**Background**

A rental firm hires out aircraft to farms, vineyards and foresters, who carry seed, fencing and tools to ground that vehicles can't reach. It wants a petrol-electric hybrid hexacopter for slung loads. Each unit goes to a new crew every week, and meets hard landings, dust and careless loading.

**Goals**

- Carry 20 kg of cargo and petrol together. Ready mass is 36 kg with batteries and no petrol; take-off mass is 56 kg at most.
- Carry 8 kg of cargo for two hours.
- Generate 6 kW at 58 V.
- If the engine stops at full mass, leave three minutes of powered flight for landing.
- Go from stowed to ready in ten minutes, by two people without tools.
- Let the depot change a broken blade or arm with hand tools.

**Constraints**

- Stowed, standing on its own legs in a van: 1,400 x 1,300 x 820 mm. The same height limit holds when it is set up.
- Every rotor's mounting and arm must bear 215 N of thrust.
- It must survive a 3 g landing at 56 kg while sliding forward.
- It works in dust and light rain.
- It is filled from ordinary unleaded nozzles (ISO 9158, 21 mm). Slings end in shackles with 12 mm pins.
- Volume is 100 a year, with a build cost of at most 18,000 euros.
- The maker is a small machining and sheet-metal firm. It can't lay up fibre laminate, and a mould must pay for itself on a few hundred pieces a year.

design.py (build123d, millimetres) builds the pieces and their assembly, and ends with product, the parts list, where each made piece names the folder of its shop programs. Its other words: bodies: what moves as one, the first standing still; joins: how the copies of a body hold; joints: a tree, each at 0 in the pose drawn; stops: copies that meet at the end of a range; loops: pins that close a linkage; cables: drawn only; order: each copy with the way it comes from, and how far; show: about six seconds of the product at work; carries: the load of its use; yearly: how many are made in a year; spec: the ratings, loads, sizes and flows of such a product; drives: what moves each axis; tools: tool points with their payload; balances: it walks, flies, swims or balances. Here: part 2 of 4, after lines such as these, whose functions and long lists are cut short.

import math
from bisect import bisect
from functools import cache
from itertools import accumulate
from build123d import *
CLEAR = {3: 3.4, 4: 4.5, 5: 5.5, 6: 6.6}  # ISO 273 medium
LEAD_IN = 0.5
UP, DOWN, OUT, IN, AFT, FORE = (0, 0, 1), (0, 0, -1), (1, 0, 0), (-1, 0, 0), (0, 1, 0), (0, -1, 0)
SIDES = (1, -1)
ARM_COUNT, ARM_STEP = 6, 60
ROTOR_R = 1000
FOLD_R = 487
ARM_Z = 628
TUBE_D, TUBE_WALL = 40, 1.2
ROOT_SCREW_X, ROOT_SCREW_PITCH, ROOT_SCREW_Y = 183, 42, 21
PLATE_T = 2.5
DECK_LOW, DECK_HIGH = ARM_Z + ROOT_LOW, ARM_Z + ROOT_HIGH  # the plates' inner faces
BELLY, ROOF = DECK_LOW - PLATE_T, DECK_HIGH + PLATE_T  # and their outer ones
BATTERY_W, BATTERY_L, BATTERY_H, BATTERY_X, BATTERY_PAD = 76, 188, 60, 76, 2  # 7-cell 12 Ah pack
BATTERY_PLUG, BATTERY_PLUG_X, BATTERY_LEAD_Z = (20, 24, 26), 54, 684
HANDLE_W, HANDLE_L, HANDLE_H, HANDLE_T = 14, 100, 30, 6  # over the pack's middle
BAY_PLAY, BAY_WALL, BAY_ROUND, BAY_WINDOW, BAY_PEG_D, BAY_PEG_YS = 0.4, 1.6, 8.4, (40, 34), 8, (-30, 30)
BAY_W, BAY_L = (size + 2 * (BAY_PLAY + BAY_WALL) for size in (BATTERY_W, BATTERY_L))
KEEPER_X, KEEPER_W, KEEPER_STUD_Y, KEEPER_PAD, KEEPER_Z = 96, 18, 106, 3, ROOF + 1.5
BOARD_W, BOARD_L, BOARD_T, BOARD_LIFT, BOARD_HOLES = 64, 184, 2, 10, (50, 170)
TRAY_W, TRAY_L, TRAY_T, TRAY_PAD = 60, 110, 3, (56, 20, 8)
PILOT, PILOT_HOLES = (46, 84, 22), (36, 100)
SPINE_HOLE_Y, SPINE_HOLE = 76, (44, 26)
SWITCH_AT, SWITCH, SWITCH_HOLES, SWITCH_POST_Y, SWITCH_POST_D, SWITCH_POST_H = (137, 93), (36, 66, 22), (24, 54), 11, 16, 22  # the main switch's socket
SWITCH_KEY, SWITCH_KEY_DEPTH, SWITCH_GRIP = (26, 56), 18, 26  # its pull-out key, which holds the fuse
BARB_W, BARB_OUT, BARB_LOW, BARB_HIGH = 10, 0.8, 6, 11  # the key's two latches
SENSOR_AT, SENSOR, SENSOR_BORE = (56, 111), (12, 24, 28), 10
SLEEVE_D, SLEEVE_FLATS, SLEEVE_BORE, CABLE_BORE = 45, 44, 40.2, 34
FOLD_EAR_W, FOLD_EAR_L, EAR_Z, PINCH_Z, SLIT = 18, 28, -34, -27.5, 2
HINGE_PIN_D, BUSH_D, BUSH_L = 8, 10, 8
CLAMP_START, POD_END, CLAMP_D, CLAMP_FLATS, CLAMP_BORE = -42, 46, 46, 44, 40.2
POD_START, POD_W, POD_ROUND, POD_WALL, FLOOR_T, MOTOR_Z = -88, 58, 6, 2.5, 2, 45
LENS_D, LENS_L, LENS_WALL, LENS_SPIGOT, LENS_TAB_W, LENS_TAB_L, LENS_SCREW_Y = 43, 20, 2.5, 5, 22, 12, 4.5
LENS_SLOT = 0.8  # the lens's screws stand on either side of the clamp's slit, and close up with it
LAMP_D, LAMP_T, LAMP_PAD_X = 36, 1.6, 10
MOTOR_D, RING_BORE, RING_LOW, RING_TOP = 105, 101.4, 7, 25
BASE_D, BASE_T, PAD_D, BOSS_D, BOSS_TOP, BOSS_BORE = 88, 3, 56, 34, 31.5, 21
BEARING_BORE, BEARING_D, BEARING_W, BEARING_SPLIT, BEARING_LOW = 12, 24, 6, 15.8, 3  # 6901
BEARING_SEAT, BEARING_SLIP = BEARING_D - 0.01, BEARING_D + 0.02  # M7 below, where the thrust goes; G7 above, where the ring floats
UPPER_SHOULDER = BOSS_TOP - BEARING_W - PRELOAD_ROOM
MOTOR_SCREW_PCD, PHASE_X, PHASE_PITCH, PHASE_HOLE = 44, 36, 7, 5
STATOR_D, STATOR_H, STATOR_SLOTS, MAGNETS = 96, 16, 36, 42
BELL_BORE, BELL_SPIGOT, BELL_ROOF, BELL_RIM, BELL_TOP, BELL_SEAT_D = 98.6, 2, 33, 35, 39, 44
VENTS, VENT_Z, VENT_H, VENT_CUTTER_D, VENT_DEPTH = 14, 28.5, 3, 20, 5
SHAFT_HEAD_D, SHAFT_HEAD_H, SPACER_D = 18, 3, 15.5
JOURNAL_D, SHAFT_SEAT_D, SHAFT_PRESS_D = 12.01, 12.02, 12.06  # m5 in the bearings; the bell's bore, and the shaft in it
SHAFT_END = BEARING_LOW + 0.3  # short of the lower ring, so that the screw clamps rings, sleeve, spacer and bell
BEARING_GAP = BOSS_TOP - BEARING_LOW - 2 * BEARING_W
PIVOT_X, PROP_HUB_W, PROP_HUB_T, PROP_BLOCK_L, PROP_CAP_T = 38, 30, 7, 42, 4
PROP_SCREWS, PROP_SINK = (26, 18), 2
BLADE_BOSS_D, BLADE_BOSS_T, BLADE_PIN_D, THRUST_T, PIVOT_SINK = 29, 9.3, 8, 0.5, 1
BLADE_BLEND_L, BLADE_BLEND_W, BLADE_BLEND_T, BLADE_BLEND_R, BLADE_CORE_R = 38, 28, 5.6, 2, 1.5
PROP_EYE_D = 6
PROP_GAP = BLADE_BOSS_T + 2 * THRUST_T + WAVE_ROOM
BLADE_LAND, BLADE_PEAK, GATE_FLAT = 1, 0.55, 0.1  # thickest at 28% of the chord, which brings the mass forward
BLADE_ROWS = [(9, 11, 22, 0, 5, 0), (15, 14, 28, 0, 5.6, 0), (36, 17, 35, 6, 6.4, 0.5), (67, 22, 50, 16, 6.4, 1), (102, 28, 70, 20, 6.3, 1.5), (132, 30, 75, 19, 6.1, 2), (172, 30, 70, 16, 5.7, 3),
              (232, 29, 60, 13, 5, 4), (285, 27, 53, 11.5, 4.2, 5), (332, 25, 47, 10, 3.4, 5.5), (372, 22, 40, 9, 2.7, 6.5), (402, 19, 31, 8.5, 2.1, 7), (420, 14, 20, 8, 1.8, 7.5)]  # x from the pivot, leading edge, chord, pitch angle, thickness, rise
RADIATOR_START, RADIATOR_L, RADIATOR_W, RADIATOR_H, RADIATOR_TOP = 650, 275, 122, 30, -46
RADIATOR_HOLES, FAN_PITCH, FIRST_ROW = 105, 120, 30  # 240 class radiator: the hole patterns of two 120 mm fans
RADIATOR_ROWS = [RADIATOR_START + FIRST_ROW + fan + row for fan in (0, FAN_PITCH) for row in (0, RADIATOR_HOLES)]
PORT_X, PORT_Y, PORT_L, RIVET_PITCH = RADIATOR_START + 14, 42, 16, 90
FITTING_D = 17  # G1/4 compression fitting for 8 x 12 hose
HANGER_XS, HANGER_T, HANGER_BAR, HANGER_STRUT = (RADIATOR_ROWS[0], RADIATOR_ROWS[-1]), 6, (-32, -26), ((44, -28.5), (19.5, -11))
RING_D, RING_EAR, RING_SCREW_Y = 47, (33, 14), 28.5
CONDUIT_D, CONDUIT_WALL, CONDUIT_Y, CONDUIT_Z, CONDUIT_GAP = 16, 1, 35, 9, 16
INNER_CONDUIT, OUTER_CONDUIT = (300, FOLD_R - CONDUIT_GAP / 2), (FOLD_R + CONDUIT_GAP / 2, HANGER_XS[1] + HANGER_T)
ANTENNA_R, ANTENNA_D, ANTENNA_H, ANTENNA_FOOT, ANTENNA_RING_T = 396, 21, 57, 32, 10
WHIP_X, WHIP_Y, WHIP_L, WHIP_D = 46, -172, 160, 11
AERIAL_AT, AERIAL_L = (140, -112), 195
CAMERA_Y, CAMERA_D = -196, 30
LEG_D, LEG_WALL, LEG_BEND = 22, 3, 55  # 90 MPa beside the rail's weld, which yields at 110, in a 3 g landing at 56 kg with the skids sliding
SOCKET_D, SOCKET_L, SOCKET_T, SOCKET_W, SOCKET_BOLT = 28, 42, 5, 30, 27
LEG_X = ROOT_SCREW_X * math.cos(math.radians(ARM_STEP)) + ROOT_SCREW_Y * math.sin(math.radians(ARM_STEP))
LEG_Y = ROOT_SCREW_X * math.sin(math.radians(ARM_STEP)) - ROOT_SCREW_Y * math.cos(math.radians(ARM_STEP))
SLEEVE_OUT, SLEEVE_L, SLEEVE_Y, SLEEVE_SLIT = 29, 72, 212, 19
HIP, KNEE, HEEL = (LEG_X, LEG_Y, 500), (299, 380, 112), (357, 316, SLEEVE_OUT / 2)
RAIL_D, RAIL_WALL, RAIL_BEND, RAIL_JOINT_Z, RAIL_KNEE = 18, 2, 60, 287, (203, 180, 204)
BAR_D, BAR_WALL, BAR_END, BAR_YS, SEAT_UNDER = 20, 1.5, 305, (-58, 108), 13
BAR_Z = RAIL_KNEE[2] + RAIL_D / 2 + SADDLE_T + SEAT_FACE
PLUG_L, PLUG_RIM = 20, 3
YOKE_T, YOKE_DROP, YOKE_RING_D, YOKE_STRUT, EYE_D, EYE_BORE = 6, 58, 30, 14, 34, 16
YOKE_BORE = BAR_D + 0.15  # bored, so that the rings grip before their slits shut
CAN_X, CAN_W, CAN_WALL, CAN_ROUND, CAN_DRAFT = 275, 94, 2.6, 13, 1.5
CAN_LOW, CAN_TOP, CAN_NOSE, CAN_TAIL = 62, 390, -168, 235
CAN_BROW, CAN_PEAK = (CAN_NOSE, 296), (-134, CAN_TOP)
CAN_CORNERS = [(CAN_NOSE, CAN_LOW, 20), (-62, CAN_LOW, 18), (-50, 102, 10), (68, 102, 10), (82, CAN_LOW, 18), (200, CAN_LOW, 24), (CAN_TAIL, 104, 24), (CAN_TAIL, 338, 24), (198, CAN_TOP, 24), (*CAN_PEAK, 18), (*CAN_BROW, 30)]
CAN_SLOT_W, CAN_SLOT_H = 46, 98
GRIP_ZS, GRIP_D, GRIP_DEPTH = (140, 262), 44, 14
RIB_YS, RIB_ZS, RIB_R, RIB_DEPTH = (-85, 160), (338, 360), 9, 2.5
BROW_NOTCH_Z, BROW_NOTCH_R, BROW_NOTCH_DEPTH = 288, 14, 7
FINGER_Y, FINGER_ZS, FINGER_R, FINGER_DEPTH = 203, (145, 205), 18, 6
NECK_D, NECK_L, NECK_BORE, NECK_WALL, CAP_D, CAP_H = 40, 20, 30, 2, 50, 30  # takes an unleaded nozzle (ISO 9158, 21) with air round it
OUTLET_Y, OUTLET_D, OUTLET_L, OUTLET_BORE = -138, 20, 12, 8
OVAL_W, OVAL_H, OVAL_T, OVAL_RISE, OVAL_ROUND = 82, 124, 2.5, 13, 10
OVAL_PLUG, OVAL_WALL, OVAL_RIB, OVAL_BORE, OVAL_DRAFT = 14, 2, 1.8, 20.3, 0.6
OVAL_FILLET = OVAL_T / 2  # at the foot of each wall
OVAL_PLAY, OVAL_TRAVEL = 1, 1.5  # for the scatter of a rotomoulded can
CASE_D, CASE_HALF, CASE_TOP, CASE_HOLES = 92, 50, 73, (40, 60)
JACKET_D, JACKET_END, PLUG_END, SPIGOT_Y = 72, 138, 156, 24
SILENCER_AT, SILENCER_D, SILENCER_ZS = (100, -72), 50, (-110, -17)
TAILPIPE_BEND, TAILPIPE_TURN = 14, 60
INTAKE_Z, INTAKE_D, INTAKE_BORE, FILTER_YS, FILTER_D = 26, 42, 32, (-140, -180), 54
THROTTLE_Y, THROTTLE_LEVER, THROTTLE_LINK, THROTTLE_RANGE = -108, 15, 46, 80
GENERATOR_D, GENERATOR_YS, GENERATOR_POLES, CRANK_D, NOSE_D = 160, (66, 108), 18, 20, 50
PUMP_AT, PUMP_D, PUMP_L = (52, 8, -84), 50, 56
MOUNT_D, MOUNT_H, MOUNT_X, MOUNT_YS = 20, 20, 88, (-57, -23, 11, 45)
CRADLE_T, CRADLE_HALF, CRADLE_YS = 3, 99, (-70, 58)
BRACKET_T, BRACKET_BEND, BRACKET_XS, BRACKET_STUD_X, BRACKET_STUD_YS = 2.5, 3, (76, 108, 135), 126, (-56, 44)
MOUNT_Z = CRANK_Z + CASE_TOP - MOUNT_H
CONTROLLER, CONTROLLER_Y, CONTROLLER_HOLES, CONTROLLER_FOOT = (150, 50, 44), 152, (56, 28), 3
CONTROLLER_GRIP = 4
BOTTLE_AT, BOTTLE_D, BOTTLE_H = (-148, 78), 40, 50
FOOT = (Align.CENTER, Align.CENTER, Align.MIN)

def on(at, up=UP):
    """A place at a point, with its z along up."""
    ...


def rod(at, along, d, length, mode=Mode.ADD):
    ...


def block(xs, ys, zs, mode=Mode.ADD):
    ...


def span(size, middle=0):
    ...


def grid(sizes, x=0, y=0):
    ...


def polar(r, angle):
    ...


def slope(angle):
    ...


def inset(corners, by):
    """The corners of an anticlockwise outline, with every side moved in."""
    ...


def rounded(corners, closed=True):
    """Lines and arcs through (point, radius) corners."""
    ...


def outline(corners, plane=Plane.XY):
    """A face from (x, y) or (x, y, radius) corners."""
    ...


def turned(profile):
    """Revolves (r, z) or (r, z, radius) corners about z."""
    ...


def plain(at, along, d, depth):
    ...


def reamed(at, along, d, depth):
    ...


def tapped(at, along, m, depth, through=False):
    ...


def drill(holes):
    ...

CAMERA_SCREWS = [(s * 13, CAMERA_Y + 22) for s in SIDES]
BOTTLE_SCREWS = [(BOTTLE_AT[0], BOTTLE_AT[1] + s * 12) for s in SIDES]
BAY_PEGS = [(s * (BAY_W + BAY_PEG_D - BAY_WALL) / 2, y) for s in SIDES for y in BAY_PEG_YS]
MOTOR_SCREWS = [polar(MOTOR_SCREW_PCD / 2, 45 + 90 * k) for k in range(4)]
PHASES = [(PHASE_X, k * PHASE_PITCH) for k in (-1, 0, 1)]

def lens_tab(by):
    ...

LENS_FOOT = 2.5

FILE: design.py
def make_lamp_lens():
    """Its z looks out along the arm, its x up."""
    r, plug, seat = LENS_D / 2, CLAMP_BORE / 2 - 0.15, LAMP_D / 2 + 0.15
    with BuildPart() as lens:
        loft([outline(lens_tab(by), Plane.XY.offset(z)) for by, z in ((0, 0), (0.4, LENS_TAB_L))], ruled=True)
        loft([outline(lens_tab(by), Plane.XY.offset(z)) for by, z in ((2.3, LENS_FOOT), (2, LENS_TAB_L))], ruled=True, mode=Mode.SUBTRACT)
        turned([(0, -LENS_SPIGOT), (plug - 0.15, -LENS_SPIGOT), (plug, 0), (r, 0), (r - 1, LENS_L, 10), (0, LENS_L)])
        revolve(outline([(0, -LENS_SPIGOT), (seat + 0.15, -LENS_SPIGOT), (seat, 0), (seat - 1, 0), (seat - 1.3, LENS_L - LENS_WALL, 7), (0, LENS_L - LENS_WALL)], Plane.XZ), Axis.Z, mode=Mode.SUBTRACT)
        with BuildSketch():
            with Locations((PINCH_Z, 0)), GridLocations(0, 2 * LENS_SCREW_Y - LENS_SLOT, 1, 2):
                SlotCenterToCenter(LENS_SLOT, CLEAR[3], rotation=90)
        extrude(amount=LENS_FOOT, mode=Mode.SUBTRACT)
    return lens.part


def make_lamp_board():
    with BuildPart() as board:
        Cylinder(LAMP_D / 2, LAMP_T, align=FOOT)
    return board.part


# ================================================================ motor
BASE_HOLES = [tapped((*p, 0), UP, 4, RING_LOW, True) for p in MOTOR_SCREWS] + [plain((*p, 0), UP, PHASE_HOLE, BASE_T) for p in PHASES]
PROP_SCREW_PLACES = grid(PROP_SCREWS)
VENT_R = MOTOR_D / 2 + VENT_CUTTER_D / 2 - VENT_DEPTH
SHAFT_HOLES = [tapped((0, 0, SHAFT_END), UP, 5, 12)]


def make_motor_base():
    seat, slip, c = BEARING_SEAT / 2, BEARING_SLIP / 2, LEAD_IN
    with BuildPart() as base:
        turned([(seat + c, 0), (BASE_D / 2 - c, 0), (BASE_D / 2, c), (BASE_D / 2, BASE_T - c), (BASE_D / 2 - c, BASE_T), (PAD_D / 2, BASE_T), (PAD_D / 2, RING_LOW - c), (PAD_D / 2 - c, RING_LOW),
                (BOSS_D / 2, RING_LOW), (BOSS_D / 2, BOSS_TOP - c), (BOSS_D / 2 - c, BOSS_TOP), (slip + c, BOSS_TOP), (slip, BOSS_TOP - c), (slip, UPPER_SHOULDER), (BOSS_BORE / 2, UPPER_SHOULDER),
                (BOSS_BORE / 2, BEARING_LOW + BEARING_W), (seat, BEARING_LOW + BEARING_W), (seat, c)])
        drill(BASE_HOLES)
    return base.part


def make_motor_bell():
    r, plug, low, c = MOTOR_D / 2, RING_BORE / 2 - 0.04, RING_TOP - BELL_SPIGOT, LEAD_IN
    with BuildPart() as bell:
        turned([(SHAFT_SEAT_D / 2, BELL_ROOF), (BELL_BORE / 2, BELL_ROOF), (BELL_BORE / 2, low), (plug - 0.3, low), (plug, low + 0.3), (plug, RING_TOP), (r, RING_TOP), (r, BELL_RIM - 1.5), (r - 1.5, BELL_RIM),
                (BELL_SEAT_D / 2, BELL_TOP), (SHAFT_SEAT_D / 2 + c, BELL_TOP), (SHAFT_SEAT_D / 2, BELL_TOP - c)])
        with Locations((0, 0, VENT_Z)), PolarLocations(VENT_R, VENTS):
            Cylinder(VENT_CUTTER_D / 2, VENT_H, align=FOOT, mode=Mode.SUBTRACT)
        drill([tapped((*p, BELL_TOP), DOWN, 4, BELL_TOP - BELL_ROOF, True) for p in PROP_SCREW_PLACES])
    return bell.part


def make_motor_shaft():
    r, head, top, c = JOURNAL_D / 2, SHAFT_HEAD_D / 2 - 0.02, BELL_TOP + SHAFT_HEAD_H, LEAD_IN
    with BuildPart() as shaft:
        turned([(0, SHAFT_END), (r - c, SHAFT_END), (r, SHAFT_END + c), (r, BELL_ROOF), (SHAFT_PRESS_D / 2, BELL_ROOF + c), (SHAFT_PRESS_D / 2, BELL_TOP), (head, BELL_TOP), (head, top - c), (head - c, top), (0, top)])
        drill(SHAFT_HOLES)
    return shaft.part


def shaft_collar(high):
    with BuildPart() as collar:
        Cylinder(SPACER_D / 2, high, align=FOOT)
        Hole(BEARING_BORE / 2 + 0.1)
    return collar.part


def make_bearing_spacer():
    return shaft_collar(BELL_ROOF - BOSS_TOP)


def make_bearing_sleeve():
    return shaft_collar(BEARING_GAP)


def wound_stator(d, high, bore, slots, coil):
    """A laminated star with a coil on each tooth, on a spoked carrier."""
    root = d / 2 - coil - 2
    with BuildPart() as stator:
        with BuildSketch():
            Circle(root)
            Circle(root - 4, mode=Mode.SUBTRACT)
            with PolarLocations((root + bore / 2) / 2 - 1, 6):
                Rectangle(root - bore / 2, 5)
            Circle(bore / 2 + 3)
            Circle(bore / 2, mode=Mode.SUBTRACT)
            with PolarLocations((root + d / 2) / 2 - 0.5, slots):
                Rectangle(d / 2 - root + 0.8, 2.5 * root / slots)
        extrude(amount=high)
        with Locations((0, 0, high / 2)), PolarLocations(root + coil / 2 + 0.5, slots):
            Box(coil, 5.8 * root / slots, high + 5.6)
    return stator.part


def make_motor_stator():
    return wound_stator(STATOR_D, STATOR_H, BOSS_D + 0.06, STATOR_SLOTS, 12)


def make_magnet_ring():
    with BuildPart() as ring:
        Cylinder(MOTOR_D / 2, RING_TOP - RING_LOW, align=FOOT)
        Hole(RING_BORE / 2)
        with Locations((0, 0, 0.5)), PolarLocations(STATOR_D / 2 + 1.9, MAGNETS):
            Box(2.6, 6, STATOR_H - 1, align=FOOT)
    return ring.part


# ================================================================ propeller
def prop_hub_sketch():
    with BuildSketch() as sketch:
        SlotCenterToCenter(2 * PIVOT_X, PROP_HUB_W)
    return sketch.sketch


PROP_HUB_HOLES = [plain((0, PROP_HUB_W / 2, PROP_HUB_T + PROP_GAP / 2), FORE, PROP_EYE_D, PROP_HUB_W)]


def make_propeller_hub():
    top = PROP_HUB_T + PROP_GAP
    with BuildPart() as hub:
        extrude(prop_hub_sketch(), amount=PROP_HUB_T)
        Box(PROP_BLOCK_L, PROP_HUB_W, top, align=FOOT)
        Hole(SHAFT_HEAD_D / 2)
        chamfer([e for e in hub.edges().filter_by(GeomType.CIRCLE) if e.radius < SHAFT_HEAD_D / 2 + 0.1 and e.arc_center.Z < 0.1], LEAD_IN)
        drill([plain((*p, 0), UP, CLEAR[4], top) for p in PROP_SCREW_PLACES] + PROP_HUB_HOLES)
        for s in SIDES:
            drill([tapped((s * PIVOT_X, 0, 0), UP, 6, PROP_HUB_T, True), plain((s * PIVOT_X, 0, PROP_HUB_T), DOWN, BLADE_PIN_D + 0.05, PIVOT_SINK)])
    return hub.part


def make_propeller_cap():
    with BuildPart() as cap:
        extrude(prop_hub_sketch(), amount=PROP_CAP_T)
        chamfer(cap.edges().group_by(Axis.Z)[-1], 1)
        with Locations((0, 0, PROP_CAP_T)):
            with Locations(*PROP_SCREW_PLACES):
                CounterBoreHole(CLEAR[4] / 2, 4, PROP_SINK)
            with GridLocations(2 * PIVOT_X, 0, 2, 1):
                Hole(BLADE_PIN_D / 2 + 0.05)
    return cap.part


def blade_camber(row, hand, u):
    """The mean line's point at u, from 0 at the leading edge to 1 at the trailing edge."""
    x, nose, chord, pitch, _, rise = row
    y = nose - u * chord * math.cos(math.radians(pitch))
    arch = 0.16 * chord * u * (1 - u) * min(pitch / 8, 1)
    return Vector(x, hand * y, rise + (y - nose + 0.4 * chord) * slope(pitch) + arch)


def blade_section(row, hand):
    spots = (0, 0.03, 0.1, 0.2, 0.33, 0.5, 0.67, 0.83, 0.94, 1)
    peak, fullness = (BLADE_PEAK, 1) if row[3] > 10 or row[0] > 100 else (0.75, 0.7) if row[3] else (1, 0.5)  # aerofoil, neck, and the oval shank
    thick = [BLADE_LAND + (row[4] - BLADE_LAND) * math.sin(math.pi * u ** peak) ** fullness if 0 < u < 1 else BLADE_LAND for u in spots]
    upper, lower = ([blade_camber(row, hand, u) + Vector(0, 0, s * t / 2) for u, t in zip(spots, thick)] for s in SIDES)
    return Face(Wire([Edge.make_spline(upper, parameters=list(spots)), Edge.make_line(upper[-1], lower[-1]), Edge.make_spline(lower, parameters=list(spots)), Edge.make_line(lower[0], upper[0])]))


BLADE_SEAT = reamed((0, 0, BLADE_BOSS_T / 2), DOWN, BUSH_D, BLADE_BOSS_T)  # H7 for the wrapped bush, ISO 3547


def blade_blend():
    """Leads the boss's faces and sides into the shank."""
    rim, half = BLADE_BOSS_D / 2 - 0.2, BLADE_BOSS_T / 2
    side = [(rim - 2, half), (rim, half), (rim + 0.4, BLADE_BLEND_T / 2, BLADE_BLEND_R), (BLADE_BLEND_L - 10, BLADE_BLEND_T / 2, 20)]
    with BuildPart() as blend:
        turned([*side, (BLADE_BLEND_L, 0), *[(c[0], -c[1], *c[2:]) for c in side[::-1]]])
        with BuildSketch():
            Rectangle(2 * BLADE_BLEND_L, BLADE_BLEND_W, align=(Align.MIN, Align.CENTER))
        extrude(amount=BLADE_BOSS_T, both=True, taper=3, mode=Mode.INTERSECT)
    return blend.part


@cache
def blade_moulding(hand):
    """Hand 1 turns anticlockwise. Blades are paired by their moment. The shank is solid, and flutter begins at 4,500 rpm or more."""
    r, half, bore, web = BLADE_BOSS_D / 2, BLADE_BOSS_T / 2, BUSH_D / 2, 2.5
    with BuildPart() as blade:
        loft([blade_section(row, hand) for row in BLADE_ROWS])
        turned([(0, -half), (r - 0.2, -half), (r, -0.2), (r - 0.2, half), (0, half)])
        add(blade_blend())
        for s in SIDES:  # the boss is cored from both sides
            revolve(outline([(bore + 3.6, s * web, BLADE_CORE_R), (r - 1.7, s * web, BLADE_CORE_R), (r - 1.6, s * half), (bore + 3.4, s * half)], Plane.XZ), Axis.Z, mode=Mode.SUBTRACT)
        Hole(BLADE_SEAT["d"] / 2)
        block((-r, GATE_FLAT - r), span(r), span(2 * r), Mode.SUBTRACT)  # the gate's flat
    return blade.part


def make_blade(hand):
    with BuildPart() as blade:
        add(blade_moulding(hand))
        drill([BLADE_SEAT])
    return blade.part


def make_blade_left():
    return make_blade(1)


def make_blade_right():
    return make_blade(-1)


# ================================================================ radiators and antennas
def clip_sketch():
    """A slit ring for the arm, with its ears on one side and an eye for the conduit on the other."""
    with BuildSketch() as sketch:
        Circle(RING_D / 2)
        RectangleRounded(*RING_EAR, 1.5, align=(Align.MIN, Align.CENTER))
        SlotCenterPoint((-CONDUIT_Y / 2, CONDUIT_Z / 2), (0, 0), CONDUIT_D + 5)
    return sketch.sketch


def clip_room():
    with BuildSketch() as sketch:
        Circle(SLEEVE_BORE / 2)
        Rectangle(RING_D, SLIT, align=(Align.MIN, Align.CENTER))
        with Locations((-CONDUIT_Y, CONDUIT_Z)):
            Circle(CONDUIT_D / 2 + 0.15)
    return sketch.sketch


def clip_holes(t):
    half = RING_EAR[1] / 2
    return [plain((RING_SCREW_Y, half, t / 2), FORE, CLEAR[3], half), tapped((RING_SCREW_Y, -SLIT / 2, t / 2), FORE, 3, half - SLIT / 2, True)]


HANGER_HOLES = clip_holes(HANGER_T) + [plain((s * RADIATOR_HOLES / 2, HANGER_BAR[1], HANGER_T / 2), FORE, CLEAR[3], HANGER_BAR[1] - RADIATOR_TOP) for s in SIDES]
ANTENNA_HOLES = clip_holes(ANTENNA_RING_T) + [tapped((0, ANTENNA_FOOT, ANTENNA_RING_T / 2), FORE, 5, ANTENNA_FOOT - TUBE_D / 2, True)]


def make_radiator_hanger():
    post, (under, over) = RADIATOR_HOLES / 2, HANGER_BAR
    side = [(post - 4.5, under, 3), (post - 4.5, RADIATOR_TOP), (post + 4.5, RADIATOR_TOP), (post + 4.5, over, 1.5), (8, over, 2), (8, -12)]
    with BuildPart() as hanger:
        with BuildSketch():
            add(clip_sketch())
            add(outline(side + [(-c[0], *c[1:]) for c in side[::-1]]))
            (foot, low), (head, high) = HANGER_STRUT
            for s in SIDES:
                SlotCenterPoint((s * (foot + head) / 2, (low + high) / 2), (s * foot, low), 4.5)
            add(clip_room(), mode=Mode.SUBTRACT)
        extrude(amount=HANGER_T)
        drill(HANGER_HOLES)
    return hanger.part


def make_antenna_clamp():
    with BuildPart() as clamp:
        with BuildSketch():
            add(clip_sketch())
            RectangleRounded(ANTENNA_D, ANTENNA_FOOT, 2, align=(Align.CENTER, Align.MIN))
            add(clip_room(), mode=Mode.SUBTRACT)
        extrude(amount=ANTENNA_RING_T)
        drill(ANTENNA_HOLES)
    return clamp.part


def make_conduit(start, end):
    with BuildPart() as conduit:
        with BuildSketch(Plane.YZ.offset(start)):
            Circle(CONDUIT_D / 2)
            Circle(CONDUIT_D / 2 - CONDUIT_WALL, mode=Mode.SUBTRACT)
        extrude(amount=end - start)
    return conduit.part


def make_edge_bush():
    r = CONDUIT_D / 2 - CONDUIT_WALL - 0.1
    with BuildPart() as bush:
        turned([(r - 1.2, -6), (r - LEAD_IN, -6), (r, -5), (r, 0), (CONDUIT_D / 2, 0), (CONDUIT_D / 2, 1.2), (r - 1.2, 1.2, 1)])
    return bush.part


def make_inner_conduit():
    return make_conduit(*INNER_CONDUIT)


def make_outer_conduit():
    return make_conduit(*OUTER_CONDUIT)


RADIATOR_SCREWS = [(x, s * RADIATOR_HOLES / 2) for x in HANGER_XS for s in SIDES]


def make_radiator():
    low, tank, core = RADIATOR_TOP - RADIATOR_H, 28, RADIATOR_HOLES - 10
    with BuildPart() as radiator:
        block((RADIATOR_START, RADIATOR_START + RADIATOR_L), span(RADIATOR_W), (low, RADIATOR_TOP))
        fillet(radiator.edges().filter_by(Axis.Z), 8)
        core_xs = (RADIATOR_START + tank, RADIATOR_START + RADIATOR_L - tank / 2)
        for zs in ((low, low + 6), (RADIATOR_TOP - 6, RADIATOR_TOP)):
            block(core_xs, span(core), zs, Mode.SUBTRACT)
        with BuildSketch(Plane.XY.offset(low)):  # the air's way between the flat tubes and fins
            with Locations((sum(core_xs) / 2, 0)), GridLocations(19.2, core / 10, 12, 10):
                Rectangle(18, 6.5)
        extrude(amount=RADIATOR_H, mode=Mode.SUBTRACT)
        middle = sum(HANGER_XS) / 2
        for s in SIDES:
            rod((PORT_X, s * PORT_Y, low), DOWN, FITTING_D, PORT_L)
            block(span(30, middle), (s * (core / 2 - 6), s * core / 2), (RADIATOR_TOP - 1.5, RADIATOR_TOP))  # the tab between the fans' openings
            for k in (-1, 0, 1):
                rod((middle + k * RIVET_PITCH, s * RADIATOR_W / 2, low + RADIATOR_H / 3), (0, s, 0), 6, 1.5)  # the side plates' screws
        drill([plain((x, s * RADIATOR_HOLES / 2, RADIATOR_TOP), DOWN, 3, 9) for x in RADIATOR_ROWS for s in SIDES])
    return radiator.part


def make_antenna():
    r = ANTENNA_D / 2
    with BuildPart() as antenna:
        turned([(0, -8), (2.5, -8), (2.5, 0), (r, 0), (r, 8), (r - 0.5, 8.5), (r - 0.5, ANTENNA_H, 3), (0, ANTENNA_H)])
    return antenna.part


def make_whip():
    """A stud through the plate, an elbow, and the whip looking forward."""
    with BuildPart() as whip:
        rod((0, 0, 0), UP, 6, 8)
        rod((0, 0, 0), DOWN, WHIP_D + 1, 18)
        with Locations(on((0, 0, -11), FORE)):
            Cone(WHIP_D / 2, WHIP_D / 2 - 0.5, WHIP_L, align=FOOT)
        fillet(whip.edges().sort_by(Axis.Y)[0], 3)
    return whip.part


def make_aerial():
    with BuildPart() as aerial:
        turned([(0, -AERIAL_L), (2, -AERIAL_L, 1), (2.5, -0.7 * AERIAL_L), (4.5, -0.62 * AERIAL_L), (5, 0), (3, 0), (3, 8), (0, 8)])
    return aerial.part


def make_camera():
    with BuildPart() as camera:
        block(span(34), (14, 30), (-8, 0))
        block(span(CAMERA_D), (4, 28), (-34, -5))
        rod((0, 4, -20), FORE, CAMERA_D - 4, 12)
        rod((0, -8, -20), AFT, 14, 2, Mode.SUBTRACT)
        drill([plain((x, y - CAMERA_Y, 0), DOWN, 3, 6) for x, y in CAMERA_SCREWS])
    return camera.part


# ================================================================ landing gear
def both_ends(half):
    return [Vector(x, -y, z) for x, y, z in half] + [Vector(p) for p in half[::-1]]


def bent_tube(points, d, wall, r):
    path = Wire(rounded([(p, r) for p in points], closed=False))
    with BuildPart() as tube:
        with BuildSketch(Plane(origin=points[0], z_dir=points[1] - points[0])):
            Circle(d / 2)
            Circle(d / 2 - wall, mode=Mode.SUBTRACT)
        sweep(path=path)
    return tube.part


FRAME_PATH = both_ends([(LEG_X, LEG_Y, BELLY - SOCKET_T), HIP, KNEE, HEEL])
FRAME_HOLES = [plain(Vector(LEG_X, s * LEG_Y, BELLY - SOCKET_BOLT) + Vector(*polar(LEG_D / 2, s * (ARM_STEP - 90))), Vector(*polar(-1, s * (ARM_STEP - 90))), CLEAR[5], LEG_D) for s in SIDES]
LEG_WAY = (Vector(KNEE) - Vector(HIP)).normalized()
RAIL_JOINT = Vector(HIP) + LEG_WAY * ((RAIL_JOINT_Z - HIP[2]) / LEG_WAY.Z)
RAIL_PATH = both_ends([tuple(RAIL_JOINT + (Vector(RAIL_KNEE) - RAIL_JOINT).normalized() * 3), RAIL_KNEE])
RAIL_HOLES = [*[plain((RAIL_KNEE[0], s * y, RAIL_KNEE[2] + RAIL_D / 2), DOWN, CLEAR[5], RAIL_D) for y in BAR_YS for s in SIDES],
              *[plain(at, (way - at).normalized(), LEG_D, 30) for at, way in zip(both_ends([tuple(RAIL_JOINT - LEG_WAY * 15)]), both_ends([KNEE]))]]
BAR_HOLES = [plain((s * RAIL_KNEE[0], 0, BAR_D / 2), DOWN, CLEAR[5], BAR_D) for s in SIDES]


def make_landing_frame():
    with BuildPart() as frame:
        add(bent_tube(FRAME_PATH, LEG_D, LEG_WALL, LEG_BEND))
        drill(FRAME_HOLES)
    return frame.part


def make_gear_rail():
    with BuildPart() as rail:
        add(bent_tube(RAIL_PATH, RAIL_D, RAIL_WALL, RAIL_BEND))
        drill(RAIL_HOLES)
    return rail.part


SOCKET_BORE = LEG_D + 0.25
SOCKET_HOLES = [plain((0, SOCKET_D / 2, SOCKET_BOLT), FORE, CLEAR[5], SOCKET_D)]


def socket_foot_sketch():
    with BuildSketch() as sketch:
        RectangleRounded(ROOT_SCREW_PITCH + 12, SOCKET_W, 10)
    return sketch.sketch


def socket_sleeve_sketch():
    with BuildSketch() as sketch:
        Circle(SOCKET_D / 2 + 0.5)
        Rectangle(2 * SOCKET_D, SOCKET_D - 1, mode=Mode.INTERSECT)
    return sketch.sketch


def make_leg_socket():
    with BuildPart() as socket:
        extrude(socket_foot_sketch(), amount=SOCKET_T)
        extrude(socket_sleeve_sketch(), amount=SOCKET_L)
        rod((0, 0, SOCKET_T), UP, SOCKET_BORE, SOCKET_L, Mode.SUBTRACT)
        chamfer([e for e in socket.edges().group_by(Axis.Z)[-1].filter_by(GeomType.CIRCLE) if e.radius < SOCKET_D / 2], LEAD_IN)
        drill([plain((s * ROOT_SCREW_PITCH / 2, 0, 0), UP, CLEAR[4], SOCKET_T) for s in SIDES] + SOCKET_HOLES)
    return socket.part


def sleeve_section():
    with BuildSketch() as sketch:
        Circle(SLEEVE_OUT / 2)
        Circle(LEG_D / 2 + 0.02, mode=Mode.SUBTRACT)
        Rectangle(SLEEVE_OUT, SLEEVE_SLIT, align=(Align.MAX, Align.CENTER), mode=Mode.SUBTRACT)  # it clips on by its open inner side
    return sketch.sketch


def make_skid_sleeve():
    with BuildPart() as sleeve:
        extrude(sleeve_section(), amount=SLEEVE_L / 2, both=True)
    return sleeve.part


def make_cross_bar():
    with BuildPart() as bar:
        with BuildSketch(Plane.YZ):
            Circle(BAR_D / 2)
            Circle(BAR_D / 2 - BAR_WALL, mode=Mode.SUBTRACT)
        extrude(amount=BAR_END - PLUG_RIM, both=True)
        drill(BAR_HOLES)
    return bar.part


PLUG_D, PLUG_RIM_D = BAR_D - 2 * BAR_WALL - 0.1, BAR_D - 1
PLUG_HOLES = [tapped((0, 0, 0), DOWN, 6, PLUG_L, True)]


def make_bar_plug():
    r, rim, c = PLUG_D / 2, PLUG_RIM_D / 2, LEAD_IN
    with BuildPart() as plug:
        turned([(0, -PLUG_L), (r - c, -PLUG_L), (r, c - PLUG_L), (r, -PLUG_RIM), (rim, -PLUG_RIM), (rim, 0), (0, 0)])
        drill(PLUG_HOLES)
    return plug.part


YOKE_HALF = (BAR_YS[1] - BAR_YS[0]) / 2
YOKE_SCREW_X = YOKE_HALF + YOKE_RING_D / 2 + 4
YOKE_HOLES = [h for s in SIDES for h in (plain((s * YOKE_SCREW_X, 7, YOKE_T / 2), FORE, CLEAR[3], 7), tapped((s * YOKE_SCREW_X, -SLIT / 2, YOKE_T / 2), FORE, 3, 7 - SLIT / 2, True))]


def yoke_sketch(bore):
    with BuildSketch() as sketch:
        for s in SIDES:
            SlotCenterPoint((s * YOKE_HALF / 2, -YOKE_DROP / 2), (0, -YOKE_DROP), YOKE_STRUT)
            with Locations((s * YOKE_HALF, 0)):
                Circle(YOKE_RING_D / 2)
            with Locations((s * (YOKE_SCREW_X - 6), 0)):
                RectangleRounded(21, 14, 1.5)
            with Locations((s * YOKE_HALF, 0)):
                Circle(bore / 2, mode=Mode.SUBTRACT)
            with Locations((s * YOKE_SCREW_X, 0)):
                Rectangle(YOKE_RING_D, SLIT, mode=Mode.SUBTRACT)
        with Locations((0, -YOKE_DROP)):
            Circle(EYE_D / 2)
            Circle(EYE_BORE / 2, mode=Mode.SUBTRACT)
    return sketch.sketch

def make_cargo_yoke():
    with BuildPart() as yoke:
        extrude(yoke_sketch(YOKE_BORE), amount=YOKE_T)
        chamfer([e for e in yoke.edges().group_by(Axis.Z)[-1].filter_by(GeomType.CIRCLE) if abs(2 * e.radius - YOKE_BORE) < 0.01], LEAD_IN)
        drill(YOKE_HOLES)
    return yoke.part


# ================================================================ fuel cans
NECK_AT = Vector(0, CAN_BROW[0] + CAN_PEAK[0], CAN_BROW[1] + CAN_PEAK[1]) / 2
NECK_WAY = Vector(0, CAN_BROW[1] - CAN_PEAK[1], CAN_PEAK[0] - CAN_BROW[0]).normalized()
OUTLET_AT = Vector(0, OUTLET_Y, CAN_LOW)
CAN_HOLES = [plain(NECK_AT, -NECK_WAY, NECK_BORE + 2 * NECK_WALL, 4), plain(OUTLET_AT, UP, OUTLET_BORE + 2 * NECK_WALL, 4)]


def oval(w, h, plane):
    corners = [(w / 2, -h / 2), (w / 2, h / 2), (-w / 2, h / 2), (-w / 2, -h / 2)]
    return outline([(*p, w / 2 - 1) for p in corners], plane)


@cache
def can_body(wall):
    """The can's outside, or with wall the room in it."""
    half, lean = CAN_W / 2 - wall, slope(CAN_DRAFT)
    stations = [(-half, wall + half * lean), (0, wall), (half, wall + half * lean)]
    with BuildPart() as can:
        loft([outline(inset(CAN_CORNERS, by), Plane.YZ.offset(x)) for x, by in stations], ruled=True)
        fillet([e for f in can.faces().filter_by(Axis.X) for e in f.edges()], CAN_ROUND - wall)
        for y in BAR_YS:
            loft([oval(CAN_SLOT_W + 2 * by, CAN_SLOT_H + 2 * by, Plane.YZ.offset(x).shift_origin((x, y, BAR_Z))) for x, by in stations], ruled=True, mode=Mode.SUBTRACT)
        fillet([e for f in can.faces().filter_by(Axis.X) for w in f.inner_wires() for e in w.edges()], 6 - wall)
        hollows = [((0, CAN_NOSE + GRIP_DEPTH - GRIP_D / 2, GRIP_ZS[0]), UP, GRIP_D / 2, GRIP_ZS[1] - GRIP_ZS[0])]
        hollows += [((s * (CAN_W / 2 + RIB_R - RIB_DEPTH), RIB_YS[0], z), AFT, RIB_R, RIB_YS[1] - RIB_YS[0]) for s in SIDES for z in RIB_ZS]
        hollows += [((s * (CAN_W / 2 + FINGER_R - FINGER_DEPTH), FINGER_Y, FINGER_ZS[0]), UP, FINGER_R, FINGER_ZS[1] - FINGER_ZS[0]) for s in SIDES]
        rod((-CAN_W, CAN_NOSE + BROW_NOTCH_DEPTH - BROW_NOTCH_R, BROW_NOTCH_Z), OUT, 2 * (BROW_NOTCH_R + wall), 2 * CAN_W, Mode.SUBTRACT)
        for at, way, r, length in hollows:
            add(on(at, way) * capsule(r + wall, length), mode=Mode.SUBTRACT)
    return can.part


def capsule(r, length):
    with BuildPart() as body:
        with BuildSketch(Plane.XZ):
            with Locations((0, length / 2)):
                SlotCenterToCenter(length, 2 * r, rotation=90)
            split(bisect_by=Plane.YZ)
        revolve(axis=Axis.Z)
    return body.part


def make_fuel_can():
    with BuildPart() as can:
        add(can_body(0))
        add(can_body(CAN_WALL), mode=Mode.SUBTRACT)
        drill(CAN_HOLES)
    return can.part


def make_neck(d, length, bore):
    spigot = bore / 2 + NECK_WALL - 0.1
    with BuildPart() as neck:
        turned([(bore / 2, -CAN_WALL), (spigot, -CAN_WALL), (spigot, 0), (d / 2 + 3, 0), (d / 2 + 3, 1.8), (d / 2, 1.8), (d / 2, length), (d / 2 - 4, length), (bore / 2, 2)])
    return neck.part


def make_filler_cap():
    with BuildPart() as cap:
        turned([(NECK_D / 2, 4 - NECK_L), (CAP_D / 2, 4 - NECK_L), (CAP_D / 2 - 1, CAP_H + 4 - NECK_L, 3), (12, CAP_H + 4 - NECK_L), (11, CAP_H + 2 - NECK_L), (0, CAP_H + 2 - NECK_L), (0, 0), (NECK_D / 2, 0)])
        with PolarLocations(CAP_D / 2 + 2, 10):
            Cylinder(4, 2 * CAP_H, mode=Mode.SUBTRACT)
        block(span(12), span(2.5), (CAP_H - 2 - NECK_L, CAP_H), Mode.SUBTRACT)  # key slot
    return cap.part


def make_fuel_outlet():
    with BuildPart() as outlet:
        turned([(OUTLET_D / 2, 2 - OUTLET_L), (14, 2 - OUTLET_L), (14, 14, 2), (0, 14), (0, 9), (OUTLET_BORE / 2, 9), (OUTLET_BORE / 2, 0), (OUTLET_D / 2, 0)])
        rod((0, 0, 6.5), OUT, 5, 22)
        rod((0, 0, 6.5), OUT, 3, 22, Mode.SUBTRACT)
    return outlet.part


CAN_GRIP = CAN_W / 2
SEAT_REACH = CAN_X - CAN_GRIP - RAIL_KNEE[0]
SEAT_HOLES = [plain((0, SEAT_UNDER + 1, -SEAT_REACH), FORE, CLEAR[5], 2 * SEAT_UNDER + 2)]


def drafted(w, h, r, start, end, lean=1, mode=Mode.ADD):
    """A rounded prism along z, w by h at start, that narrows toward end by the mould's draft; lean -1 widens it."""
    by = lean * abs(end - start) * slope(OVAL_DRAFT)
    faces = []
    for z, b in ((start, 0), (end, by)):
        with BuildSketch(mode=Mode.PRIVATE) as section:
            Circle(r - b) if w == h == 2 * r else RectangleRounded(w - 2 * b, h - 2 * b, r - b)
        faces.append(Pos(0, 0, z) * section.face())
    loft(faces, ruled=True, mode=mode)


def feet(part, z):
    """The edges in which walls stand on the floor at z."""
    floors = [f for f in part.faces().filter_by(Plane.XY) if abs(f.center().Z - z) < 0.01]
    rim = max(floors, key=lambda f: f.outer_wire().length).outer_wire().edges()
    return [e for f in floors for e in f.edges() if e not in rim]


def with_plug(floor, start, hub_end):
    """The floor, with the ribbed plug that rises from it at start and enters the can's slot, round a hub for the bar."""
    grow = -2 * start * slope(OVAL_DRAFT)
    w, h = CAN_SLOT_W - OVAL_PLAY + grow, CAN_SLOT_H + 1 + grow
    with BuildPart() as plug:
        add(floor)
        drafted(w, h, w / 2 - 1, start, OVAL_PLUG)
        drafted(w - 2 * OVAL_WALL, h - 2 * OVAL_WALL, w / 2 - 1 - OVAL_WALL, start, OVAL_PLUG, -1, Mode.SUBTRACT)
        drafted(2 * SEAT_UNDER + 1, 2 * SEAT_UNDER + 1, SEAT_UNDER + 0.5, start, hub_end)
        fillet(feet(plug.part, start), OVAL_FILLET)
        drafted(OVAL_RIB, h - OVAL_WALL, 0.5, start, OVAL_PLUG - 1)
        drafted(w - OVAL_WALL, OVAL_RIB, 0.5, start, OVAL_PLUG - 1)
    return plug.part


@cache
def seat_moulding():
    end = -SEAT_REACH - 12
    side = 2 * (SEAT_UNDER + (SEAT_REACH - OVAL_T) * slope(OVAL_DRAFT))
    with BuildPart() as seat:
        drafted(OVAL_W, OVAL_H, OVAL_W / 2 - 1, 0, -OVAL_T)
        drafted(side, side, 9, -OVAL_T, end)
        fillet(feet(seat.part, -OVAL_T), OVAL_FILLET)
        add(with_plug(seat.part, 0, OVAL_PLUG), mode=Mode.REPLACE)
        for z in (end, OVAL_PLUG):
            drafted(OVAL_BORE, OVAL_BORE, OVAL_BORE / 2, 0, z, -1, Mode.SUBTRACT)
    return seat.part


def make_can_seat():
    with BuildPart() as seat:
        add(seat_moulding())
        drill(SEAT_HOLES)
    return seat.part


def make_can_clamp():
    roof = OVAL_T - OVAL_RISE
    with BuildPart() as clamp:
        for wall, mode in ((0, Mode.ADD), (OVAL_T, Mode.SUBTRACT)):
            with BuildPart(mode=mode) as dome:
                drafted(OVAL_W - 2 * wall, OVAL_H - 2 * wall, OVAL_W / 2 - 1 - wall, 0, wall - OVAL_RISE)
                fillet(dome.edges().group_by(Axis.Z)[0], OVAL_ROUND - wall)
        add(with_plug(clamp.part, roof, 2 * OVAL_PLUG), mode=Mode.REPLACE)
        with BuildPart(mode=Mode.SUBTRACT) as bore:
            drafted(OVAL_BORE - 0.3, OVAL_BORE - 0.3, OVAL_BORE / 2 - 0.15, roof, 2 * OVAL_PLUG, -1)
            fillet(bore.edges().group_by(Axis.Z)[0], OVAL_FILLET)
        for w, h in ((OVAL_RIB, OVAL_BORE + 2), (OVAL_BORE + 2, OVAL_RIB)):  # the screw draws the rim onto the can; these ribs meet the bar's end before it is crushed
            drafted(w, h, 0.5, roof, CAN_X + CAN_GRIP - BAR_END - OVAL_TRAVEL)
        Hole(CLEAR[6] / 2)
    return clamp.part


# ================================================================ generator set, bought whole; z from the crankshaft
TERMINAL = ((28, 74), (44, 60), (60, 71))
SERVO_Z = INTAKE_Z - THROTTLE_LINK
LEVER_X, LEVER_T, LEVER_PIN = INTAKE_D / 2 + 3, 2, 3
LEVER_TIP = Vector(0, *polar(THROTTLE_LEVER, -THROTTLE_RANGE / 2))


def make_crankcase():
    with BuildPart() as case:
        rod((0, -CASE_HALF, 0), AFT, CASE_D, 2 * CASE_HALF)
        fillet(case.edges().filter_by(GeomType.CIRCLE), 8)
        block(span(2 * CASE_HALF), span(JACKET_D + 4), span(JACKET_D + 4))
        block(span(CASE_HOLES[0] + 16), span(CASE_HOLES[1] + 16), (30, CASE_TOP))
        block((-20, 30), (30, TERMINAL[1][1]), (30, TERMINAL[2][1]))
        block(*TERMINAL)
        block(span(2 * PUMP_AT[0]), span(30, PUMP_AT[1]), (PUMP_AT[2] - 15, -40))
        rod((0, CASE_HALF, 0), AFT, NOSE_D, GENERATOR_YS[0] + 28 - CASE_HALF)
        rod((0, -30, INTAKE_Z), FORE, INTAKE_D + 12, CASE_HALF - 24)
        rod((0, -30, 0), AFT, CRANK_D + 0.1, 2 * GENERATOR_YS[1], Mode.SUBTRACT)
        rod((0, -24, 0), AFT, 70, 48, Mode.SUBTRACT)
        drill([plain((*p, CASE_TOP), DOWN, 5, 14) for p in grid(CASE_HOLES)])
    return case.part


def make_cylinder():
    r = JACKET_D / 2
    with BuildPart() as cylinder:
        revolve(outline([(CASE_HALF, 23.5), (CASE_HALF, r + 1), (CASE_HALF + 7, r + 1), (CASE_HALF + 7, r - 5), (70, r - 5), (74, r), (120, r), (120, r - 1.5), (122, r - 1.5), (122, r), (JACKET_END, r, 6), (JACKET_END, 0), (126, 0), (120, 23.5)]), Axis.X)
        block(span(34, SILENCER_AT[0]), (SILENCER_AT[1] + SILENCER_D / 2 + 3, -30), span(28))
        for s in SIDES:
            rod((JACKET_END - 1, s * SPIGOT_Y, 0), OUT, FITTING_D, PLUG_END - JACKET_END + 1)
        for k in range(4):
            rod((JACKET_END - 2, *polar(25, 45 + 90 * k)), OUT, 8.5, 6)  # head bolts
    return cylinder.part


def make_plug_cap():
    with BuildPart() as cap:
        rod((JACKET_END, 0, 0), OUT, 18, PLUG_END - JACKET_END)
        fillet(cap.edges().sort_by(Axis.X)[-1], 4)
        rod((PLUG_END - 8, 0, 0), UP, 10, 22)
    return cap.part


def make_silencer():
    low, high = SILENCER_ZS
    with BuildPart() as silencer:
        turned([(8, low), (SILENCER_D / 2, low, 8), (SILENCER_D / 2, high, 6), (0, high), (0, high - 10), (8, high - 10)])
        with BuildSketch(Plane.XY.offset(low)):  # the tailpipe turns forward, away from fuel, bars and load
            Circle(9)
            Circle(8, mode=Mode.SUBTRACT)
        revolve(axis=Axis((0, -TAILPIPE_BEND, low), IN), revolution_arc=TAILPIPE_TURN)
        rod((0, 0, high - 1), UP, 26, 13 - high)
        block(span(30), (0, SILENCER_D / 2 + 3), span(22))
    return silencer.part


def make_throttle_body():
    start = -CASE_HALF - 6
    with BuildPart() as body:
        rod((0, start, INTAKE_Z), FORE, INTAKE_D, start - FILTER_YS[0])
        rod((0, THROTTLE_Y, INTAKE_Z), OUT, 12, LEVER_X - 0.1)
        rod((0, -76, INTAKE_Z), IN, 16, 48)  # injector
        block((-12, 12), span(24, THROTTLE_Y), (SERVO_Z + 10, INTAKE_Z))
        rod((0, start, INTAKE_Z), FORE, INTAKE_BORE, 100, Mode.SUBTRACT)
        rod((2 - INTAKE_D / 2, THROTTLE_Y, INTAKE_Z), OUT, 5.1, 2 * INTAKE_D, Mode.SUBTRACT)
    return body.part


def lever(stub):
    """A lever on a spindle along x, with a headed pin for the link."""
    with BuildPart() as arm:
        with BuildSketch(Plane.YZ.offset(LEVER_X)):
            SlotCenterPoint((LEVER_TIP.Y / 2, LEVER_TIP.Z / 2), (0, 0), 8)
        extrude(amount=LEVER_T)
        rod((LEVER_X, 0, 0), IN, 5, stub)
        rod(LEVER_TIP + Vector(LEVER_X + LEVER_T, 0, 0), OUT, LEVER_PIN, LEVER_T + 1)
        rod(LEVER_TIP + Vector(LEVER_X + 2 * LEVER_T + 0.2, 0, 0), OUT, 6, 1.2)
    return arm.part


def make_throttle_valve():
    with BuildPart() as valve:
        add(lever(LEVER_X + INTAKE_D / 2 - 2.1))
        rod((0, -0.5, 0), AFT, INTAKE_BORE - 0.4, 1)
    return valve.part


def make_servo_case():
    with BuildPart() as servo:
        block((LEVER_X - 38, LEVER_X - 2), (-10, 30), span(20))
        block((LEVER_X - 12, LEVER_X - 9.5), (-17, 37), span(20))
        rod((LEVER_X - 2, 0, 0), OUT, 12, 1.9)
        rod((LEVER_X, 0, 0), IN, 5.1, 8.1, Mode.SUBTRACT)
    return servo.part


def make_servo_horn():
    return lever(8)


def make_throttle_link():
    with BuildPart() as link:
        with BuildSketch(Plane.YZ):
            with Locations((0, THROTTLE_LINK / 2)):
                SlotCenterToCenter(THROTTLE_LINK, 7, rotation=90)
            with Locations((0, 0), (0, THROTTLE_LINK)):
                Circle(LEVER_PIN / 2 + 0.04, mode=Mode.SUBTRACT)
        extrude(amount=LEVER_T)
    return link.part


def make_air_filter():
    r, length = FILTER_D / 2, FILTER_YS[0] - FILTER_YS[1]
    with BuildPart() as cone:
        turned([(INTAKE_BORE / 2, 0), (r, 0, 3), (r - 1, length, 8), (5, length), (5, length + 2), (0, length + 2), (0, length - 8), (INTAKE_BORE / 2, length - 8)])
    return cone.part


def make_crankshaft():
    with BuildPart() as crank:
        rod((0, -29.9, 0), AFT, CRANK_D, GENERATOR_YS[1] + 29.9)
        rod((0, -23.9, 0), AFT, 64, 47.8)
        for s in SIDES:
            block(span(70), span(12, s * 9), span(70), Mode.SUBTRACT)
            rod((s * 17.5, s * 9 - 6, 0), AFT, 18, 12)  # the two crank pins, 35 mm stroke
    return crank.part


def make_generator_stator():
    return wound_stator(GENERATOR_D - 20, 22, NOSE_D, GENERATOR_POLES, 24)


def make_generator_rotor():
    r, length = GENERATOR_D / 2, GENERATOR_YS[1] - GENERATOR_YS[0]
    with BuildPart() as rotor:
        turned([(r - 9, 0), (r, 0), (r, length - 6), (r - 9, length - 6)])
        with Locations((0, 0, length - 9)), PolarLocations(r / 2 + 10, GENERATOR_POLES):
            Box(r - 24, 7, 5, align=FOOT)
        rod((0, 0, length - 11), UP, 56, 11)
        Hole(CRANK_D / 2)
    return rotor.part


def make_pump(d):
    with BuildPart() as pump:
        turned([(0, 0), (d / 2, 0), (d / 2, 20), (d / 2 - 2, 22), (d / 2 - 2, PUMP_L, 5), (0, PUMP_L)])
    return pump.part


def make_generator_controller():
    w, d, h = CONTROLLER
    with BuildPart() as case:
        block(span(w), span(d), (-h - CONTROLLER_FOOT, -CONTROLLER_FOOT))
        with Locations((0, d / 2, -h / 2)), GridLocations(7, 0, 19, 1):
            Box(4, 6, 2 * h, mode=Mode.SUBTRACT)
        for p in grid(CONTROLLER_HOLES):
            rod((*p, 0), DOWN, 14, CONTROLLER_FOOT)
        drill([hole for p in grid(CONTROLLER_HOLES) for hole in (plain((*p, 0), DOWN, CLEAR[4], CONTROLLER_GRIP), plain((*p, -CONTROLLER_GRIP), DOWN, 12, h))])
    return case.part


def make_header_bottle():
    r = BOTTLE_D / 2
    with BuildPart() as bottle:
        turned([(0, -BOTTLE_H - 12), (3, -BOTTLE_H - 12), (3, -BOTTLE_H), (r, -BOTTLE_H, 6), (r, 0), (0, 0)])
        rod((0, 0, -16), IN, 20, r + 10)  # filler
        drill([plain((x - BOTTLE_AT[0], y - BOTTLE_AT[1], 0), DOWN, 3, 7) for x, y in BOTTLE_SCREWS])
    return bottle.part


MOUNTS = [(s * MOUNT_X, y) for s in SIDES for y in MOUNT_YS]
CRADLE_MID = sum(CRADLE_YS) / 2
CRADLE_L = CRADLE_YS[1] - CRADLE_YS[0]


def make_engine_cradle():
    with BuildPart() as cradle:
        with BuildSketch():
            with Locations((0, CRADLE_MID)):
                RectangleRounded(2 * CRADLE_HALF, CRADLE_L, 10)
                with GridLocations(108, 56, 2, 2):
                    RectangleRounded(40, 42, 10, mode=Mode.SUBTRACT)
            SlotOverall(44, 22, rotation=90, mode=Mode.SUBTRACT)
            for d, places in ((CLEAR[6], MOUNTS), (CLEAR[5], grid(CASE_HOLES))):
                with Locations(*places):
                    Circle(d / 2, mode=Mode.SUBTRACT)
        extrude(amount=CRADLE_T)
    return cradle.part


BRACKET_WINDOW, BRACKET_WINDOW_PITCH = (40, 22), 56


def make_engine_bracket():
    """A Z of sheet: its foot carries four mounts, and its top flange hangs under the hub. y from its middle."""
    (toe, web, tip), t, r = BRACKET_XS, BRACKET_T, BRACKET_BEND
    with BuildPart() as bracket:
        extrude(outline([(toe, MOUNT_Z - t), (web + t, MOUNT_Z - t, r + t), (web + t, BELLY - t, r), (tip, BELLY - t), (tip, BELLY), (web, BELLY, r + t), (web, MOUNT_Z, r), (toe, MOUNT_Z)], Plane.XZ), amount=CRADLE_L / 2, both=True)
        with BuildSketch(Plane.YZ.offset(web)):
            with Locations((0, (MOUNT_Z + BELLY - t) / 2)), GridLocations(BRACKET_WINDOW_PITCH, 0, 2, 1):
                SlotOverall(*BRACKET_WINDOW)
        extrude(amount=t, mode=Mode.SUBTRACT)
        drill([plain((MOUNT_X, y - CRADLE_MID, MOUNT_Z), DOWN, CLEAR[6], t) for y in MOUNT_YS] + [plain((BRACKET_STUD_X, y - CRADLE_MID, BELLY), DOWN, CLEAR[4], t) for y in BRACKET_STUD_YS])
    return bracket.part


# ================================================================ supply and avionics
ARM_SOCKETS = [(22, -24), (22, 62), (-22, 62), (-22, -24), (-22, -62), (22, -62)]  # XT60, one for each arm, behind a fuse of its own
ARM_SOCKET_PITCH, SIGNAL_X = 7.2, 11
BUS_PADS, BATTERY_PADS, PAD_HOLE = [(15, 26.5), (-15, 26.5)], [(15, 11.5), (-15, 11.5)], 6.4
AUX_XS, AUX_Y, PILOT_PLUG_AT = (0, 13, -13), 82, (0, -76)  # engine converter, and the two power modules


def make_power_board():
    with BuildPart() as board:
        with BuildSketch():
            RectangleRounded(BOARD_W, BOARD_L, 4)
            with Locations(*grid(BOARD_HOLES)):
                Circle(1.6, mode=Mode.SUBTRACT)
            with Locations(*BUS_PADS, *BATTERY_PADS):
                Circle(PAD_HOLE / 2, mode=Mode.SUBTRACT)
        extrude(amount=BOARD_T)
    return board.part


def make_switch_socket():
    """It hangs under the lower plate; its two shrouded terminals stand up through it."""
    with BuildPart() as socket:
        add(Pos(0, 0, -SWITCH[2]) * make_case(*SWITCH))
        for s in SIDES:
            rod((0, s * SWITCH_POST_Y, 0), UP, SWITCH_POST_D, SWITCH_POST_H)
        block(*(span(size + 0.4) for size in SWITCH_KEY), (-SWITCH[2], SWITCH_KEY_DEPTH - SWITCH[2]), Mode.SUBTRACT)
        block(span(BARB_W + 1), span(SWITCH[1]), (BARB_LOW - 0.1 - SWITCH[2], BARB_HIGH + 1 - SWITCH[2]), Mode.SUBTRACT)
        drill([plain((*p, 0), DOWN, 3, 5) for p in grid(SWITCH_HOLES)])
    return socket.part


def make_switch_key():
    with BuildPart() as key:
        Box(*SWITCH_KEY, SWITCH_KEY_DEPTH, align=FOOT)
        add(Pos(0, 0, -10) * make_case(*SWITCH[:2], 10))
        with BuildSketch(Plane.YZ):
            RectangleRounded(SWITCH_KEY[1], 2 * SWITCH_GRIP + 8, 8)
            RectangleRounded(SWITCH_KEY[1] - 10, 2 * SWITCH_GRIP, 4, mode=Mode.SUBTRACT)
            split(bisect_by=Plane.XZ)
        extrude(amount=5, both=True)
        with BuildSketch(Plane.YZ):
            with Locations((0, BARB_LOW)):
                Trapezoid(SWITCH_KEY[1] + 2 * BARB_OUT, BARB_HIGH - BARB_LOW, 80, align=(Align.CENTER, Align.MIN))
        extrude(amount=BARB_W / 2, both=True)
    return key.part


def make_current_sensor():
    with BuildPart() as sensor:
        Box(*SENSOR, align=FOOT)
        rod((-SENSOR[0], 0, SENSOR[2] / 2), OUT, SENSOR_BORE, 2 * SENSOR[0], Mode.SUBTRACT)
    return sensor.part


def make_case(w, length, h, r=4):  # batteries and boxed electronics
    with BuildPart() as case:
        Box(w, length, h, align=FOOT)
        fillet(case.edges().filter_by(Axis.Z), r)
    return case.part


def make_battery():
    """The pack, with its handle and its plug on top beside the keeper."""
    with BuildPart() as pack:
        add(make_case(BATTERY_W, BATTERY_L, BATTERY_H, 8))
        with Locations((BATTERY_PLUG_X - BATTERY_X, SPINE_HOLE_Y, BATTERY_H)):
            Box(*BATTERY_PLUG, align=FOOT)
        with BuildSketch(Plane.YZ):
            with Locations((0, BATTERY_H)):
                RectangleRounded(HANDLE_L, 2 * HANDLE_H, 2 * HANDLE_T)
                RectangleRounded(HANDLE_L - 2 * HANDLE_T, 2 * (HANDLE_H - HANDLE_T), HANDLE_T, mode=Mode.SUBTRACT)
        extrude(amount=HANDLE_W / 2, both=True)
    return pack.part


def make_battery_bay():
    """A sleeve that guides the pack over its whole height: pegged to the lower plate, and held by the upper one's window."""
    high = ROOF - DECK_LOW
    with BuildPart() as bay:
        with BuildSketch():
            RectangleRounded(BAY_W, BAY_L, BAY_ROUND + BAY_WALL)
        extrude(amount=high)
        for p in BAY_PEGS:
            rod((*p, 0), UP, BAY_PEG_D + 3, 6)
            rod((*p, 0), DOWN, BAY_PEG_D, PLATE_T - LEAD_IN)
        with BuildSketch():
            RectangleRounded(BAY_W - 2 * BAY_WALL, BAY_L - 2 * BAY_WALL, BAY_ROUND)
        extrude(amount=high, mode=Mode.SUBTRACT)
        chamfer(bay.faces().sort_by(Axis.Z)[-1].inner_wires()[0].edges(), LEAD_IN)
        with BuildSketch(Plane.YZ):
            with Locations((0, high / 2)), GridLocations(BAY_WINDOW[0] + 12, 0, 3, 1):
                RectangleRounded(*BAY_WINDOW, 8)
        extrude(amount=BAY_W, both=True, mode=Mode.SUBTRACT)
    return bay.part


def make_battery_pad():
    with BuildPart() as pad:
        with BuildSketch():
            RectangleRounded(BATTERY_W, BATTERY_L, 8)
        extrude(amount=BATTERY_PAD)
    return pad.part


def make_battery_keeper():
    with BuildPart() as keeper:
        with BuildSketch():
            SlotCenterToCenter(2 * KEEPER_STUD_Y, KEEPER_W, rotation=90)
            with GridLocations(0, 2 * KEEPER_STUD_Y, 1, 2):
                Circle(CLEAR[4] / 2, mode=Mode.SUBTRACT)
        extrude(amount=PLATE_T)
    return keeper.part


def make_keeper_pad():
    with BuildPart() as pad:
        with BuildSketch():
            RectangleRounded(KEEPER_W, BATTERY_L - 10, 4)
        extrude(amount=KEEPER_PAD)
    return pad.part


def make_damping_pad():
    with BuildPart() as pad:
        with BuildSketch():
            RectangleRounded(*TRAY_PAD[:2], 4)
        extrude(amount=TRAY_PAD[2])
    return pad.part


TRAY_HOLES = [tapped((*p, TRAY_T), DOWN, 3, TRAY_T, True) for p in grid(PILOT_HOLES)]


def make_autopilot_tray():
    with BuildPart() as tray:
        with BuildSketch():
            RectangleRounded(TRAY_W, TRAY_L, 6)
            RectangleRounded(TRAY_W - 24, TRAY_L - 70, 8, mode=Mode.SUBTRACT)
        extrude(amount=TRAY_T)
        drill(TRAY_HOLES)
    return tray.part


def make_autopilot():
    with BuildPart() as pilot:
        Box(*PILOT, align=FOOT)
        Box(PILOT[0], PILOT_HOLES[1] + 8, 3, align=FOOT)
        Box(38, 38, PILOT[2] + 10, align=FOOT)
        with Locations(*grid(PILOT_HOLES)):
            Hole(CLEAR[3] / 2)
    return pilot.part


# ================================================================ places
def within(places, *inner):
    """Each of the inner places in each of the places."""
    return [place * one for place in places for one in inner]


def upward(points, z):
    return [on((*p, z)) for p in points]


def downward(points, z):
    return [on((*p, z), DOWN) for p in points]


ARM_NUMBERS = range(ARM_COUNT)
ARMS = [Rot(0, 0, ARM_STEP * k) * Pos(0, 0, ARM_Z) for k in ARM_NUMBERS]
FOLDS = within(ARMS, Pos(FOLD_R, 0, 0))
HALVES = within(FOLDS, Rot(0, 0, 0), Rot(0, 0, 180))  # inner, outer
PODS = within(ARMS, Pos(ROTOR_R, 0, 0))
LENSES = within(PODS, Location(Plane(origin=(POD_END, 0, 0), x_dir=UP, z_dir=OUT)))
MOTORS = within(PODS, Pos(0, 0, MOTOR_Z))
BEARINGS = within(MOTORS, Pos(0, 0, BEARING_LOW), Pos(0, 0, BOSS_TOP - BEARING_W))
